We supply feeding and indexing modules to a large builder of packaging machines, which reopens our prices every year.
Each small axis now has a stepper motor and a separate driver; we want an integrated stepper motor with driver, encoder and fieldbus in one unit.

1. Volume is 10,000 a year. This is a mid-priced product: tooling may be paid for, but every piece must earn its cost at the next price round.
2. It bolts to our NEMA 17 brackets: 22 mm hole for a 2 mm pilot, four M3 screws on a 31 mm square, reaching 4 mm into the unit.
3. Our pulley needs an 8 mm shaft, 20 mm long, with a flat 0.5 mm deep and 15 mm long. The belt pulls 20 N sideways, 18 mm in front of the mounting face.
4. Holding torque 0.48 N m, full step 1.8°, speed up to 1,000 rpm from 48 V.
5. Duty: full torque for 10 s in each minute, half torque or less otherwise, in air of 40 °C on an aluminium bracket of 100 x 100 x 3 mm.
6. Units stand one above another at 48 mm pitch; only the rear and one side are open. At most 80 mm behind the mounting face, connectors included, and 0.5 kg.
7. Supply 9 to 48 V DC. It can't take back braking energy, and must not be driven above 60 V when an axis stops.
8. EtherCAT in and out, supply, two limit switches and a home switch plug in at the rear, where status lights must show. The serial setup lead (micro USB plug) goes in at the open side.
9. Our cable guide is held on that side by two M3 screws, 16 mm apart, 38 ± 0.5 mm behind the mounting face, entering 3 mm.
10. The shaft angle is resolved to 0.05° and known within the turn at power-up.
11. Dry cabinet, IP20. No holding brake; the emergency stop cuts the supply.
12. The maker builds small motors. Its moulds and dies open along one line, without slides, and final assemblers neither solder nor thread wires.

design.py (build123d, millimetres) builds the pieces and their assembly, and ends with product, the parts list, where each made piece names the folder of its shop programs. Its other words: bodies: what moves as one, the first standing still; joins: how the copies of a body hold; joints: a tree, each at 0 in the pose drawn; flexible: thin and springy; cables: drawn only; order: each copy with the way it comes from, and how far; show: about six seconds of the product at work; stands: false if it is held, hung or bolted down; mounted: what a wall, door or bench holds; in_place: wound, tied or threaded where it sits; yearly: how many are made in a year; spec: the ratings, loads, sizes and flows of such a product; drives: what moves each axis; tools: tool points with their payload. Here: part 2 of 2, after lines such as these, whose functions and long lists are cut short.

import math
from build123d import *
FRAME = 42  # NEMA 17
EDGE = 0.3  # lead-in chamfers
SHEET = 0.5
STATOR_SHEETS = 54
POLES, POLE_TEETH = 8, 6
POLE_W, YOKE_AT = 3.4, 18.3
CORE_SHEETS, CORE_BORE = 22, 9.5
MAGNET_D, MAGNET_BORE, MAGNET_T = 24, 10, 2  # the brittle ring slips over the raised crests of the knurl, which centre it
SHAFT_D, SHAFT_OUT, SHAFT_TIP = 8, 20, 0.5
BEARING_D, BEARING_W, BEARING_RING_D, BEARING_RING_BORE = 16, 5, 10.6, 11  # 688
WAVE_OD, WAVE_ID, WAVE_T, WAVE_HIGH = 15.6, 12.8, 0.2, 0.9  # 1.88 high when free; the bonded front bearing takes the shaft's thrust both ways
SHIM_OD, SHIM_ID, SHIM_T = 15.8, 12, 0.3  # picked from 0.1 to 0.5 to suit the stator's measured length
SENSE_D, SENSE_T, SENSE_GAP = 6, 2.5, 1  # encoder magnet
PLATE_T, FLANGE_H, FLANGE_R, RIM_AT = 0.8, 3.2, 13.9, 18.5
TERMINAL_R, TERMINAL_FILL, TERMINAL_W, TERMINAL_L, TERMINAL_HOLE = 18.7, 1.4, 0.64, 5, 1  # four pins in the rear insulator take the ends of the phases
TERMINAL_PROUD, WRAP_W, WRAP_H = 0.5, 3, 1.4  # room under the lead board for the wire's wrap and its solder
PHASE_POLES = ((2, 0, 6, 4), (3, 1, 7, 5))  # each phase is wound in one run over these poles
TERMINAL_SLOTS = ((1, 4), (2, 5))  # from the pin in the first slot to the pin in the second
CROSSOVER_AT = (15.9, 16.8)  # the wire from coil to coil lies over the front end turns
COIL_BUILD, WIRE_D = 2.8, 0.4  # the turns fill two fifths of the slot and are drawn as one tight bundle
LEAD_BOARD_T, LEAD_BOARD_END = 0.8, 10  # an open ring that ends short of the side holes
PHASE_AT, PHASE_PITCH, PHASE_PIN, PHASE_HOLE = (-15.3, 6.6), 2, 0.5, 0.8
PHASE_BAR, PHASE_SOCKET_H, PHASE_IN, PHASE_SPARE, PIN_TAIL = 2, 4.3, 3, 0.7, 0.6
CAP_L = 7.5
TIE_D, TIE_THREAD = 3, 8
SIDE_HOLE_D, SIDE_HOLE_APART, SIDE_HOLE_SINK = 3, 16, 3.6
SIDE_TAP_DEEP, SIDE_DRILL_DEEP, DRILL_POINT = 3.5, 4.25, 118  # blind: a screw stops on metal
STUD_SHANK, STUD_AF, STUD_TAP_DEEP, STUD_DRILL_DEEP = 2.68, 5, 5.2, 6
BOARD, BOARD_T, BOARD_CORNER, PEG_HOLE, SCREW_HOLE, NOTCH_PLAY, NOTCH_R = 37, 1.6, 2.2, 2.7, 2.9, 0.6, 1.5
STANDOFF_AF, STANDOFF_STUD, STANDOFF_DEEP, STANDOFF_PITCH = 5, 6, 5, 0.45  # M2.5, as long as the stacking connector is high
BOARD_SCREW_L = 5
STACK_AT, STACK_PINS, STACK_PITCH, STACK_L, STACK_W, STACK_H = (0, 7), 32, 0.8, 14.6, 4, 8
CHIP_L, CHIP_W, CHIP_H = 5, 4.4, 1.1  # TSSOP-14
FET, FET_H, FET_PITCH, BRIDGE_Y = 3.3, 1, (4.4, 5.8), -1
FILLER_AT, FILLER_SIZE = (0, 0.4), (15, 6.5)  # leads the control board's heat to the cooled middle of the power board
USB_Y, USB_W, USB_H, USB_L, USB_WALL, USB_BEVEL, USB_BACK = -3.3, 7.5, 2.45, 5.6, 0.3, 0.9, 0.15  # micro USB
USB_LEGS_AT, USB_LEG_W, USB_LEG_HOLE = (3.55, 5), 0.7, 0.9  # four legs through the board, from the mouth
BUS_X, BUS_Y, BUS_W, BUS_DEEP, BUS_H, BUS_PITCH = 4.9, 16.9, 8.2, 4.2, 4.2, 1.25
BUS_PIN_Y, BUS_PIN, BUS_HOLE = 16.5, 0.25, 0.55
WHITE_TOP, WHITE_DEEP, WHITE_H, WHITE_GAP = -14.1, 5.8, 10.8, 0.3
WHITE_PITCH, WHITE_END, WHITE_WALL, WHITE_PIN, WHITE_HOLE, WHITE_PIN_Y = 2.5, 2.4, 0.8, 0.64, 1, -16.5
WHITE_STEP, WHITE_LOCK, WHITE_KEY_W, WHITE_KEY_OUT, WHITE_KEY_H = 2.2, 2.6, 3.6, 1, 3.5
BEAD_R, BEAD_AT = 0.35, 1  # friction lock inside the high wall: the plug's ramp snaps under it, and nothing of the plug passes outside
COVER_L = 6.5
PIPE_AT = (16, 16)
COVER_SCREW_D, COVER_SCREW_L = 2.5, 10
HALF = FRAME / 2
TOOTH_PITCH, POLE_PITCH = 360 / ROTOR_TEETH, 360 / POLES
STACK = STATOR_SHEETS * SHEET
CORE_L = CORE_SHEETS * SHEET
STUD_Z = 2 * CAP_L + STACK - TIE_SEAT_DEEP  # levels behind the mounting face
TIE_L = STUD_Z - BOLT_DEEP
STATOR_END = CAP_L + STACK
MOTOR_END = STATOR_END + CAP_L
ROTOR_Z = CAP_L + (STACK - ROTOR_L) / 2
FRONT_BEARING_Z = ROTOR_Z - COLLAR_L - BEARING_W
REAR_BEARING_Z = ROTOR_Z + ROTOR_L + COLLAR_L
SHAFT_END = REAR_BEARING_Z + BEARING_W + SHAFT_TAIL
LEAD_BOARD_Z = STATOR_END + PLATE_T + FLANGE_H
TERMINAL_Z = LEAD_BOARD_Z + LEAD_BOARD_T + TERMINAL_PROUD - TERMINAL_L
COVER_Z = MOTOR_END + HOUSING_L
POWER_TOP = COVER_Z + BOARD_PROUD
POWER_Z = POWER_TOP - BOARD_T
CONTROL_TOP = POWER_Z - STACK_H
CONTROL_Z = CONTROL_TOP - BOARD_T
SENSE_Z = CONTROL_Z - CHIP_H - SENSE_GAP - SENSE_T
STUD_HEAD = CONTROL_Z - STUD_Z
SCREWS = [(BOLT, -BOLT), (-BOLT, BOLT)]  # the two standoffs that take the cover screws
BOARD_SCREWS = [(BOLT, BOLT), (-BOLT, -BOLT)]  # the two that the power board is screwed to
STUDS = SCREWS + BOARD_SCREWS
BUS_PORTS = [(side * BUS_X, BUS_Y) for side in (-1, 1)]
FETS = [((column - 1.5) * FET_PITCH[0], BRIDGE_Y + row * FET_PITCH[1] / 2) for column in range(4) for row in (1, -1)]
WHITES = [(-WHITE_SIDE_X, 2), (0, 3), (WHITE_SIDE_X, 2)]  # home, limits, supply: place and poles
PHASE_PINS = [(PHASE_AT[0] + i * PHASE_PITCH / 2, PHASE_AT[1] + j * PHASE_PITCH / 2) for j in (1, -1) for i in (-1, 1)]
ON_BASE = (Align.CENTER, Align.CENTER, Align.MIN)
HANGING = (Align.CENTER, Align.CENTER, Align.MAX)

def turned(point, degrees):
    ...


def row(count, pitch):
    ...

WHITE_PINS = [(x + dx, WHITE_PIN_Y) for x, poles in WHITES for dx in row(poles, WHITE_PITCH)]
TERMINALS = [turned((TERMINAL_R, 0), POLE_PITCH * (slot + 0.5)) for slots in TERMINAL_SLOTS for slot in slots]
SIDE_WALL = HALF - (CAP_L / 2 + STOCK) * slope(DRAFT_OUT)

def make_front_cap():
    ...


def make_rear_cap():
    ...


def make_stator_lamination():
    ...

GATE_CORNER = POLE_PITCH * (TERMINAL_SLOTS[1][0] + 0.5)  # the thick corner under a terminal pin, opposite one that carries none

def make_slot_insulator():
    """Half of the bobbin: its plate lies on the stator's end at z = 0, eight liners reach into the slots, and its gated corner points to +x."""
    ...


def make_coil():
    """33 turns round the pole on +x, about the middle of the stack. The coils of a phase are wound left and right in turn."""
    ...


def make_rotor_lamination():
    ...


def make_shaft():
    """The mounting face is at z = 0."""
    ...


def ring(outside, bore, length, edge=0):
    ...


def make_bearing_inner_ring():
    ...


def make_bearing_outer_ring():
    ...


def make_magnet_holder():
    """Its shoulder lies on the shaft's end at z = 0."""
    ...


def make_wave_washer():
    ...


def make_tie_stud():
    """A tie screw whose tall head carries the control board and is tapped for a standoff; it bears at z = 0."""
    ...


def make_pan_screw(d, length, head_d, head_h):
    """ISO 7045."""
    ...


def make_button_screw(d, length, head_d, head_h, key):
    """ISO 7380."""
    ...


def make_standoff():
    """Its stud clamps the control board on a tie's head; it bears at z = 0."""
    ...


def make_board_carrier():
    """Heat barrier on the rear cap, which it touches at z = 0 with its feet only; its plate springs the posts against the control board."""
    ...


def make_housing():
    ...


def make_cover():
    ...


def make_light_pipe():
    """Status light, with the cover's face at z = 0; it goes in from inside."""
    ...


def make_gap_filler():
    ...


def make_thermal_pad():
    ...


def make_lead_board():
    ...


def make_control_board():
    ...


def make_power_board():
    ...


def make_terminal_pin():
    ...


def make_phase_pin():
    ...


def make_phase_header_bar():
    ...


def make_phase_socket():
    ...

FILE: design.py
def make_stack_socket():
    with BuildPart() as socket:
        Box(STACK_L, STACK_W, STACK_H / 2, align=ON_BASE)
        with Locations((0, 0, STACK_H / 2)):
            Box(STACK_L - 1.2, 1.7, 3.2, align=HANGING, mode=Mode.SUBTRACT)
    return socket.part


def make_stack_plug():
    with BuildPart() as plug:
        Box(STACK_L, STACK_W, STACK_H / 2, align=ON_BASE)
        Box(STACK_L - 1.4, 1.6, STACK_H / 2 + 2.8, align=ON_BASE)
        chamfer(plug.edges().group_by(Axis.Z)[-1], EDGE)
    return plug.part


def make_encoder_chip():
    with BuildPart() as chip:
        Box(CHIP_W, CHIP_L, CHIP_H, align=ON_BASE)
        with GridLocations(0, 0.65, 1, 7):
            Box(CHIP_W + 2, 0.25, 0.2, align=ON_BASE)
    return chip.part


def make_mosfet():
    with BuildPart() as mosfet:
        Box(FET, FET, FET_H, align=ON_BASE)
    return mosfet.part


def usb_mouth(inset):
    """Micro USB: bevelled on the board's side."""
    with BuildSketch(Plane.YZ) as mouth:
        with Locations((0, USB_H / 2)):
            Rectangle(USB_W - 2 * inset, USB_H - 2 * inset)
        chamfer(mouth.vertices().group_by(Axis.Y)[0], USB_BEVEL - 0.6 * inset)
        fillet(mouth.vertices().group_by(Axis.Y)[-1], 0.6 - inset)
    return mouth.sketch


def make_serial_shell():
    """Its mouth is at x = 0 and faces +x."""
    with BuildPart() as shell:
        extrude(usb_mouth(0), amount=-USB_L)
        extrude(usb_mouth(USB_WALL), amount=-USB_L, mode=Mode.SUBTRACT)
        with Locations(*[(-x, y, USB_H / 2) for x in USB_LEGS_AT for y in row(2, USB_W - USB_WALL)]):
            Box(USB_LEG_W, USB_WALL, USB_H / 2 + BOARD_T, align=HANGING)
    return shell.part


def make_serial_insert():
    with BuildPart() as insert:
        extrude(usb_mouth(USB_WALL).moved(Pos(-USB_L, 0, 0)), amount=USB_L - 3.6)
        with Locations((-0.7, 0, USB_H - USB_WALL - 0.3)):
            Box(USB_L - 1, 5, 0.6, align=(Align.MAX, Align.CENTER, Align.MAX))
    return insert.part


def make_bus_socket():
    with BuildPart() as socket:
        Box(BUS_W, BUS_DEEP, BUS_H, align=ON_BASE)
        with Locations((0, 0, 1)):
            with Locations((0, -0.3)):
                Box(BUS_W - 1.4, BUS_DEEP - 1.6, BUS_H, align=ON_BASE, mode=Mode.SUBTRACT)
            with Locations((0, BUS_DEEP / 2 - 1)):
                Box(BUS_W / 2, 1.2, BUS_H, align=ON_BASE, mode=Mode.SUBTRACT)  # keyway
            with Locations(*[(x, BUS_PIN_Y - BUS_Y) for x in row(4, BUS_PITCH)]):
                Box(BUS_PIN, 0.7, BUS_H - 1.8, align=ON_BASE)
                Box(BUS_PIN, BUS_PIN, 1 + BOARD_T + PIN_TAIL, align=HANGING)
    return socket.part


def make_white_pin():
    with BuildPart() as pin:
        with Locations((0, 0, -BOARD_T - 2 * PIN_TAIL)):
            Box(WHITE_PIN, WHITE_PIN, BOARD_T + 2 * PIN_TAIL + WHITE_H - WHITE_STEP - 0.6, align=ON_BASE)
    return pin.part


def make_white_shroud(poles):
    """Its pins stand along x at y = 0."""
    wide, top = poles * WHITE_PITCH + WHITE_END, WHITE_TOP - WHITE_PIN_Y
    with BuildPart() as shroud:
        with Locations((0, top - WHITE_DEEP / 2)):
            Box(wide, WHITE_DEEP, WHITE_H, align=ON_BASE)
            fillet(shroud.edges().filter_by(Axis.Z), 0.4)
            with Locations((0, 0, WHITE_H / 3)):
                Box(wide - 2 * WHITE_WALL, WHITE_DEEP - 2 * WHITE_WALL, WHITE_H, align=ON_BASE, mode=Mode.SUBTRACT)
        with Locations((0, top - WHITE_DEEP, 0)):
            Box(WHITE_KEY_W, WHITE_KEY_OUT, WHITE_H, align=(Align.CENTER, Align.MAX, Align.MIN))
            with Locations((0, 0.3, WHITE_H)):
                Box(WHITE_KEY_W - 1.4, 1.4, WHITE_STEP + WHITE_KEY_H, align=HANGING, mode=Mode.SUBTRACT)  # keyway
        with Locations((0, top - WHITE_LOCK, WHITE_H)):
            Box(wide, WHITE_DEEP, WHITE_STEP, align=(Align.CENTER, Align.MAX, Align.MAX), mode=Mode.SUBTRACT)
        with Locations((0, top - WHITE_WALL, WHITE_H - BEAD_AT)):
            Cylinder(BEAD_R, (poles - 1) * WHITE_PITCH, rotation=(0, 90, 0))
        with GridLocations(WHITE_PITCH, 0, poles, 1):
            add(make_white_pin(), mode=Mode.SUBTRACT)
    return shroud.part


# ---------------------------------------------------------------- Assembly

MOTOR = Location(Plane(origin=(0, 0, HALF), x_dir=(0, -1, 0), z_dir=(-1, 0, 0)))


def at(z, xy=(0, 0), turn=0, over=False):
    """A place z behind the mounting face."""
    return MOTOR * Pos(*xy, z) * Rot(0, 0, turn) * Rot(180 * over, 0, 0)


def point(z, xy=(0, 0)):
    return list(at(z, xy).position)


if __name__ == "__main__":
    stator_sheet, rotor_sheet, insulator, coil = make_stator_lamination(), make_rotor_lamination(), make_slot_insulator(), make_coil()
    inner_ring, outer_ring = make_bearing_inner_ring(), make_bearing_outer_ring()
    stud, standoff, mosfet, bus = make_tie_stud(), make_standoff(), make_mosfet(), make_bus_socket()
    cover_screw, board_screw = make_pan_screw(COVER_SCREW_D, COVER_SCREW_L, 5, 2.1), make_button_screw(COVER_SCREW_D, BOARD_SCREW_L, 4.7, 1.4, 1.5)
    shroud, white_pin, phase_pin, terminal = make_white_shroud(2), make_white_pin(), make_phase_pin(), make_terminal_pin()
    rotor_sheets = [at(ROTOR_Z + (k + 1) * SHEET, over=True) for k in range(CORE_SHEETS)] + [at(ROTOR_Z + CORE_L + MAGNET_T + k * SHEET) for k in range(CORE_SHEETS)]
    serial_port = at(POWER_TOP, (HALF - USB_BACK, USB_Y))
    assembly = Compound(children=[
        at(0) * make_front_cap(),  # Front cap-1
        *[at(CAP_L + k * SHEET, turn=90 * k) * stator_sheet for k in range(STATOR_SHEETS)],  # Stator lamination
        at(CAP_L, turn=-GATE_CORNER, over=True) * insulator,  # Slot insulator-1
        at(STATOR_END, turn=GATE_CORNER) * insulator,  # Slot insulator-2
        *[at(CAP_L + STACK / 2, turn=POLE_PITCH * k) * coil for k in range(POLES)],  # Coil
        *[at(TERMINAL_Z, xy) * terminal for xy in TERMINALS],  # Terminal pin
        at(LEAD_BOARD_Z) * make_lead_board(),  # Lead board-1
        *[at(LEAD_BOARD_Z + LEAD_BOARD_T, xy) * phase_pin for xy in PHASE_PINS],  # Phase header pin
        at(LEAD_BOARD_Z + LEAD_BOARD_T, PHASE_AT) * make_phase_header_bar(),  # Phase header bar-1
        at(0) * make_shaft(),  # Shaft-1
        *[place * rotor_sheet for place in rotor_sheets],  # Rotor lamination
        at(ROTOR_Z + CORE_L) * ring(MAGNET_D, MAGNET_BORE, MAGNET_T, 0.2),  # Rotor magnet-1
        *[at(z) * inner_ring for z in (FRONT_BEARING_Z, REAR_BEARING_Z)],  # Bearing inner ring
        *[at(z) * outer_ring for z in (FRONT_BEARING_Z, REAR_BEARING_Z)],  # Bearing outer ring
        at(REAR_BEARING_Z + BEARING_W) * make_wave_washer(),  # Wave washer-1
        at(REAR_BEARING_Z + BEARING_W + WAVE_HIGH) * ring(SHIM_OD, SHIM_ID, SHIM_T),  # Shim-1
        at(MOTOR_END, over=True) * make_rear_cap(),  # Rear cap-1
        *[at(STUD_Z, xy) * stud for xy in STUDS],  # Tie stud
        at(SHAFT_END) * make_magnet_holder(),  # Magnet holder-1
        at(SENSE_Z) * ring(SENSE_D, 0, SENSE_T, 0.15),  # Encoder magnet-1
        at(MOTOR_END) * make_board_carrier(),  # Board carrier-1
        at(CONTROL_Z) * make_control_board(),  # Control board-1
        at(CONTROL_Z, over=True) * make_encoder_chip(),  # Encoder chip-1
        at(CONTROL_TOP, STACK_AT) * make_stack_socket(),  # Stacking socket-1
        at(MOTOR_END) * make_housing(),  # Housing-1
        *[at(CONTROL_TOP, xy) * standoff for xy in STUDS],  # Standoff
        at(CONTROL_TOP, FILLER_AT) * make_gap_filler(),  # Gap filler-1
        at(POWER_Z) * make_power_board(),  # Power board-1
        at(POWER_Z, STACK_AT, over=True) * make_stack_plug(),  # Stacking plug-1
        at(POWER_Z, PHASE_AT, over=True) * make_phase_socket(),  # Phase socket-1
        *[at(POWER_TOP, xy) * mosfet for xy in FETS],  # MOSFET
        *[at(POWER_TOP, xy) * bus for xy in BUS_PORTS],  # Bus socket
        serial_port * make_serial_shell(),  # Serial port shell-1
        serial_port * make_serial_insert(),  # Serial port insert-1
        *[at(POWER_TOP, (x, WHITE_PIN_Y)) * shroud for x, _ in WHITES[::2]],  # Two-pole header
        at(POWER_TOP, (0, WHITE_PIN_Y)) * make_white_shroud(3),  # Three-pole header-1
        *[at(POWER_TOP, xy) * white_pin for xy in WHITE_PINS[:2] + WHITE_PINS[-2:]],  # Two-pole header pin
        *[at(POWER_TOP, xy) * white_pin for xy in WHITE_PINS[2:-2]],  # Three-pole header pin
        *[at(POWER_TOP, xy) * board_screw for xy in BOARD_SCREWS],  # Board screw
        at(POWER_TOP + FET_H, (0, BRIDGE_Y)) * make_thermal_pad(),  # Thermal pad-1
        at(COVER_Z) * make_cover(),  # Cover-1
        at(COVER_Z + COVER_L, PIPE_AT) * make_light_pipe(),  # Light pipe-1
        *[at(COVER_Z + COVER_L, xy) * cover_screw for xy in SCREWS],  # Cover screw
    ])


def copies(name, count):
    return [f"{name}-{k + 1}" for k in range(count)]


def put(names, way=-1, travel=30):
    """A step along the shaft: from the rear, or with way = 1 from the front."""
    return {"put": [names] if isinstance(names, str) else names, "from": [way, 0, 0], "travel": travel}


def thread(male, d, pitch, start, end):
    return {"male": male, "d": d, "pitch": pitch, "from": list(start), "to": list(end)}


def wire(*places):
    """The winding's wire through (z, (x, y)) places."""
    points = [Vector(point(*place)) for place in places]
    ways = [(points[min(k + 1, len(points) - 1)] - points[max(k - 1, 0)]).normalized() for k in range(len(points))]
    return {"d": WIRE_D, "finish": "copper", "through": [["frame", list(spot), list(way)] for spot, way in zip(points, ways)]}


def phase_wires(poles, slots, radius):
    """One phase: from its first pin to a coil, over the front end turns from coil to coil, and from the last coil to its second pin."""
    wrap, over = LEAD_BOARD_Z - WRAP_H / 2, CAP_L - PLATE_T - COIL_BUILD - WIRE_D
    wires = []
    for pole, slot in zip(poles[::len(poles) - 1], slots):
        side = 1 if slot == pole else -1
        wires.append(wire((wrap, turned((TERMINAL_R - TERMINAL_W / 2, 0), POLE_PITCH * (slot + 0.5))),
                          (wrap - WRAP_H / 2, turned((radius, side * (POLE_W / 2 + COIL_BUILD)), POLE_PITCH * pole))))
    for pole in poles[:-1]:
        arc = [turned((radius, 0), POLE_PITCH * (pole - k / 3)) for k in range(7)]
        wires.append(wire((over + WIRE_D, arc[0]), *((over, xy) for xy in arc[1:-1]), (over + WIRE_D, arc[-1])))
    return wires


STATOR, CORES, COILS, MOSFETS = copies("Stator lamination", STATOR_SHEETS), copies("Rotor lamination", 2 * CORE_SHEETS), copies("Coil", POLES), copies("MOSFET", len(FETS))
BEARINGS = [[f"Bearing inner ring-{k}", f"Bearing outer ring-{k}"] for k in (1, 2)]
HEADER_PINS = copies("Two-pole header pin", 4) + copies("Three-pole header pin", 3)
HEADERS = [["Two-pole header-1", *HEADER_PINS[:2]], ["Two-pole header-2", *HEADER_PINS[2:4]], ["Three-pole header-1", *HEADER_PINS[4:]]]
PHASE_HEADER_PINS, TERMINAL_PINS = copies("Phase header pin", len(PHASE_PINS)), copies("Terminal pin", len(TERMINALS))
FRONT_CORE, REAR_CORE = CORES[:CORE_SHEETS], CORES[CORE_SHEETS:]
PHASE_HEADER = "long pin header 2x2, 2 mm pitch, 19.1 mm pins, 3.5 A"
TWO_POLE, THREE_POLE = (f"friction-lock wire-to-board header 1x{n}, 2.5 mm pitch, upright, 4 A 250 V, for a crimp housing without outside latch" for n in (2, 3))
SERIAL_PORT = "micro USB B receptacle, surface-mount contacts, four through-hole legs"
STACKING = "board-to-board connector 2x16, 0.8 mm pitch, 8 mm stack"

product = {
    "name": "Integrated closed-loop stepper motor, NEMA 17, EtherCAT",
    "yearly": 10000,
    "pieces": {
        "Front cap": {"folder": "front_cap", "material": "aluminium A380", "finish": "#222224 paint",
                      "threads": [thread(False, TIE_D, 0.5, (x, y, 0), (x, y, CAP_L)) for x, y in STUDS]},
        "Rear cap": {"folder": "rear_cap", "material": "aluminium A380", "finish": "#222224 paint", "inside": "aluminium",
                     "threads": [thread(False, SIDE_HOLE_D, 0.5, (SIDE_WALL, y, CAP_L / 2), (SIDE_WALL - SIDE_TAP_DEEP, y, CAP_L / 2)) for y in row(2, SIDE_HOLE_APART)]},
        "Stator lamination": {"folder": "stator_lamination", "material": "electrical steel M400-50A", "finish": "#1c1c1d paint"},  # honed and painted as a stack
        "Slot insulator": {"folder": "slot_insulator", "material": "PA6-GF30", "finish": "white plastic"},  # class B, like the wire
        "Coil": {"bought": "enamelled copper wire 0.4 mm, class B, 33 turns, 0.34 ohm, 2 A", "material": "copper", "finish": "copper", "grams": 2.8},
        "Terminal pin": {"bought": "square bobbin terminal pin 0.64 x 0.64 x 5, tinned brass", "material": "brass", "finish": "tin", "grams": 0.02},
        "Lead board": {"folder": "lead_board", "material": "FR4", "finish": "green plastic"},
        "Phase header pin": {"bought": PHASE_HEADER, "material": "brass", "finish": "gold", "grams": 0.04},
        "Phase header bar": {"bought": PHASE_HEADER, "material": "PA6", "finish": "black plastic", "grams": 0.04},
        "Shaft": {"folder": "shaft", "material": "stainless steel 303", "finish": "stainless steel"},
        "Rotor lamination": {"folder": "rotor_lamination", "material": "electrical steel M400-50A", "finish": "steel"},  # ground on the finished rotor
        "Rotor magnet": {"bought": "ring magnet 24 x 10 x 2, neodymium N38SH, axially oriented, supplied unmagnetised", "material": "neodymium", "finish": "nickel", "grams": 5.6},
        "Bearing inner ring": {"bought": "BEARING 688"},
        "Bearing outer ring": {"bought": "BEARING 688"},
        "Wave washer": {"bought": "wave spring washer for bearing 625, 15.6 x 12.8 x 0.2, free height 1.88, 20 N at 0.9", "material": "spring steel", "finish": "bright steel", "grams": 0.098, "flexible": True},
        "Shim": {"bought": "bearing shim 12 x 15.8 x 0.3, steel", "material": "steel strip, cold rolled", "finish": "steel", "grams": 0.2},
        "Tie stud": {"folder": "tie_stud", "material": "cold-heading steel C10C", "finish": "zinc steel",
                     "threads": [thread(True, TIE_D, 0.5, (0, 0, -TIE_L), (0, 0, TIE_THREAD - TIE_L)), thread(False, COVER_SCREW_D, 0.45, (0, 0, STUD_HEAD), (0, 0, STUD_HEAD - STUD_TAP_DEEP))]},
        "Magnet holder": {"folder": "magnet_holder", "material": "brass C360", "finish": "brass"},
        "Encoder magnet": {"bought": f"MAGNET {SENSE_D}x{SENSE_T}"},  # magnetised across
        "Board carrier": {"folder": "board_carrier", "material": "PBT-GF30", "finish": "black plastic"},
        "Control board": {"folder": "control_board", "material": "FR4", "finish": "green plastic"},
        "Encoder chip": {"bought": "magnetic angle sensor AS5047D, 14 bit, TSSOP-14, 3.3 V", "material": "epoxy", "finish": "black plastic", "grams": 0.06},
        "Stacking socket": {"bought": f"socket of {STACKING}", "material": "LCP", "finish": "beige plastic", "grams": 0.4},
        "Housing": {"folder": "housing", "material": "PBT-GF30", "finish": "#1f1f21 plastic"},
        "Standoff": {"bought": "male-female hexagon standoff M2.5 x 8 + 6, 5 across flats, brass", "material": "brass", "finish": "brass", "grams": 1.5,
                     "threads": [thread(True, COVER_SCREW_D, STANDOFF_PITCH, (0, 0, -1.5 * STANDOFF_PITCH), (0, 0, -STANDOFF_STUD)),
                                 thread(False, COVER_SCREW_D, STANDOFF_PITCH, (0, 0, STACK_H), (0, 0, STACK_H - STANDOFF_DEEP))]},
        "Gap filler": {"bought": "soft thermal gap filler 15 x 6.5 x 9, 6 W/mK, 30 Shore 00", "material": "silicone", "finish": "light blue rubber", "grams": 2.6},  # drawn as squeezed
        "Board screw": {"bought": f"ISO7380 M{COVER_SCREW_D}x{BOARD_SCREW_L}"},
        "Power board": {"folder": "power_board", "material": "FR4", "finish": "black plastic"},
        "Stacking plug": {"bought": f"plug of {STACKING}", "material": "LCP", "finish": "beige plastic", "grams": 0.5},
        "Phase socket": {"bought": "pin socket 2x2, 2 mm pitch, 4.3 mm high, 3.5 A", "material": "PA6", "finish": "black plastic", "grams": 0.15},
        "MOSFET": {"bought": "MOSFET CSD19537Q3, 100 V, 14 milliohm, 3.3 x 3.3, loses 0.15 W at the peak current", "material": "epoxy", "finish": "black plastic", "grams": 0.03},
        "Bus socket": {"bought": "friction-lock wire-to-board socket 1x4, 1.25 mm pitch, upright, through-hole, for EtherCAT", "material": "PA6", "finish": "#111111 plastic", "grams": 0.15},
        "Serial port shell": {"bought": SERIAL_PORT, "material": "stainless steel", "finish": "nickel", "grams": 0.22},
        "Serial port insert": {"bought": SERIAL_PORT, "material": "LCP", "finish": "black plastic", "grams": 0.05},
        "Two-pole header": {"bought": TWO_POLE, "material": "PA6", "finish": "white plastic", "grams": 0.3},
        "Three-pole header": {"bought": THREE_POLE, "material": "PA6", "finish": "white plastic", "grams": 0.4},
        "Two-pole header pin": {"bought": TWO_POLE, "material": "brass", "finish": "tin", "grams": 0.04},
        "Three-pole header pin": {"bought": THREE_POLE, "material": "brass", "finish": "tin", "grams": 0.04},
        "Thermal pad": {"folder": "thermal_pad", "material": "silicone", "finish": "light blue rubber"},
        "Cover": {"folder": "cover", "material": "aluminium A380", "finish": "#222224 paint"},
        "Light pipe": {"folder": "light_pipe", "material": "PC", "finish": "white plastic"},
        "Cover screw": {"bought": f"ISO7045 M{COVER_SCREW_D}x{COVER_SCREW_L}", "finish": "nickel"},
    },
    "bodies": {
        "frame": ["Front cap-1"],
        "rotor": ["Shaft-1", *CORES, "Rotor magnet-1", *copies("Bearing inner ring", 2), "Magnet holder-1", "Encoder magnet-1"],
    },
    "joins": [
        *[[a, b, "crimp"] for pack in (STATOR, FRONT_CORE, REAR_CORE) for a, b in zip(pack, pack[1:])],  # the die clinches the interlocks
        *[[core, "Shaft-1", "press"] for core in CORES[1:]],  # the first sheet lies over the undercut
        *[["Rotor magnet-1", core, "glue"] for core in CORES[CORE_SHEETS - 1:CORE_SHEETS + 1]],
        *[[inner, "Shaft-1", "press"] for inner, _ in BEARINGS],
        ["Bearing outer ring-1", "Front cap-1", "glue"],  # retaining compound for 150 C; the rear ring slides
        ["Magnet holder-1", "Shaft-1", "glue"], ["Encoder magnet-1", "Magnet holder-1", "glue"],
        *[[name, "Slot insulator-2", "linked"] for name in COILS],
        *[[pin, "Slot insulator-2", "press"] for pin in TERMINAL_PINS],
        *[[pin, "Lead board-1", "solder"] for pin in PHASE_HEADER_PINS + TERMINAL_PINS],
        *[["Phase header bar-1", pin, "press"] for pin in PHASE_HEADER_PINS],
        *[[name, "Control board-1", "solder"] for name in ("Encoder chip-1", "Stacking socket-1")],
        *[[name, "Power board-1", "solder"] for name in ("Stacking plug-1", "Phase socket-1", *MOSFETS, *copies("Bus socket", 2), "Serial port shell-1", *HEADER_PINS)],
        *[[shroud, pin, "press"] for shroud, *pins in HEADERS for pin in pins],
        ["Light pipe-1", "Cover-1", "glue"],
        ["Thermal pad-1", "Cover-1", "glue"], ["Gap filler-1", "Control board-1", "glue"],  # they stick by their own tack
    ],
    "joints": [{"name": "shaft", "type": "hinge", "on": "frame", "moves": "rotor", "at": point(0), "axis": [1, 0, 0]}],
    "drives": [{"joint": "shaft", "by": [STATOR[CORE_SHEETS // 2], CORES[CORE_SHEETS // 2 - 3]], "rated": 0.48, "peak": 0.48, "speed": 6000, "brake": False}],
    "tools": [{"on": "Shaft-1", "at": point(2 - SHAFT_OUT), "payload_kg": 2}],
    # Supply: 9 to 48 V DC, 3 A, from the outer two-pole header through a 4 A fuse to both MOSFET bridges. All on this rail bears 100 V, the bulk capacitors as a surge.
    # An emergency stop cuts this supply outside; the unit has no holding brake and no fan.
    # 7.5 V, 0.2 A: from a 100 V step-down converter on the supply to the four gate drivers and the second converter.
    # 3.3 V, 0.3 A: from that converter through the stacking connector to processor, bus controller and encoder chip.
    # The processor reads both phase currents at their shunts and sets the four half bridges; it lowers the current at light load and when it is hot.
    # Over 54 V on the supply, or 95 C on the control board, gates short both phases through the lower MOSFETs: the winding takes the braking energy.
    # Motor: each bridge drives one phase, 2 A rated and 3.2 A at most, through phase socket, phase header, lead board, terminal pins and the wires below.
    # Encoder: on the control board, read over SPI. Limit and home switches: the other two white headers, through optocouplers.
    # EtherCAT in and out: the dark sockets, each with its transformers right under it. TTL serial link: the side port.
    "cables": [cable for phase in zip(PHASE_POLES, TERMINAL_SLOTS, CROSSOVER_AT) for cable in phase_wires(*phase)],
    "order": [
        # The die presses each sheet on the one before, and ends a pack by its measured length.
        *[{"group": name, "steps": [{"put": pack[:1]}, *[put(sheet, travel=5) for sheet in pack[1:]]]} for name, pack in (("front core", FRONT_CORE), ("rear core", REAR_CORE))],
        {"group": "stator", "steps": [
            {"put": STATOR[:1]}, *[put(name, travel=5) for name in STATOR[1:]],
            put("Slot insulator-1", 1, 20), put("Slot insulator-2", -1, 20), put(TERMINAL_PINS, travel=6),
            {"put": COILS, "in_place": "wound"},  # the winder wraps the four ends on their pins, which are then dipped in solder
            {"group": "lead board", "steps": [{"put": ["Lead board-1"]}, put([*PHASE_HEADER_PINS, "Phase header bar-1"], travel=5)]}, put("@lead board", travel=10)]},
        {"group": "rotor", "steps": [
            {"put": ["Shaft-1"]}, *[put(name, travel=35) for name in ("@front core", "Rotor magnet-1", "@rear core")],  # then ground and washed, still unmagnetised
            put(BEARINGS[0], 1, 35), put(BEARINGS[1], travel=12)]},
        {"group": "control board", "steps": [{"put": ["Control board-1"]}, put("Encoder chip-1", 1, 5), put("Stacking socket-1", travel=5)]},
        {"group": "power board", "steps": [
            {"put": ["Power board-1"]}, put([*MOSFETS, *copies("Bus socket", 2)], travel=5), put(["Serial port shell-1", "Serial port insert-1"], travel=5),
            put(["Stacking plug-1", "Phase socket-1"], 1, 8), *[put(header, travel=8) for header in HEADERS]]},
        {"group": "cover", "steps": [{"put": ["Cover-1"]}, put("Light pipe-1", 1, 10), put("Thermal pad-1", 1, 10)]},
        {"put": ["Front cap-1"]}, put("@stator", travel=15), put("@rotor", travel=85), put("Wave washer-1", travel=25), put("Shim-1", travel=25), put("Rear cap-1"),
        put(copies("Tie stud", 4), travel=45),  # 0.5 N m, with strong thread lock; the closed motor is then magnetised in a coil
        put("Magnet holder-1", travel=25), put("Encoder magnet-1", travel=20), put("Board carrier-1", travel=20), put("@control board", travel=15),
        put(copies("Standoff", 4), travel=10),  # 0.3 N m, with medium thread lock
        put("Gap filler-1", travel=10), put("Housing-1", travel=20), put("@power board", travel=15), put(copies("Board screw", 2), travel=10),
        put("@cover", travel=15), put(copies("Cover screw", 2)),  # all four screws 0.2 N m, with light thread lock
    ],
    "show": [
        {"move": {"shaft": 90}, "seconds": 0.6}, {"move": {"shaft": 180}, "seconds": 0.6}, {"move": {"shaft": 270}, "seconds": 0.6}, {"move": {"shaft": 360}, "seconds": 0.6},
        {"move": {"shaft": 1080}, "seconds": 2, "steady": True}, {"move": {"shaft": 0}, "seconds": 2},
    ],
    "mounted": ["Front cap-1"],
    "stands": False,
    "spec": {"grams": 360, "volts": 48, "ip": 20, "size": [SHAFT_OUT + POWER_TOP + WHITE_H, FRAME, FRAME], "mates": [["Front cap-1", "NEMA 17"]],
             "loads": [{"joint": "shaft", "newton_metres": 0.48}, {"on": "Shaft-1", "newtons": 20, "way": [0, 0, -1], "at": point(2 - SHAFT_OUT)}]},
}
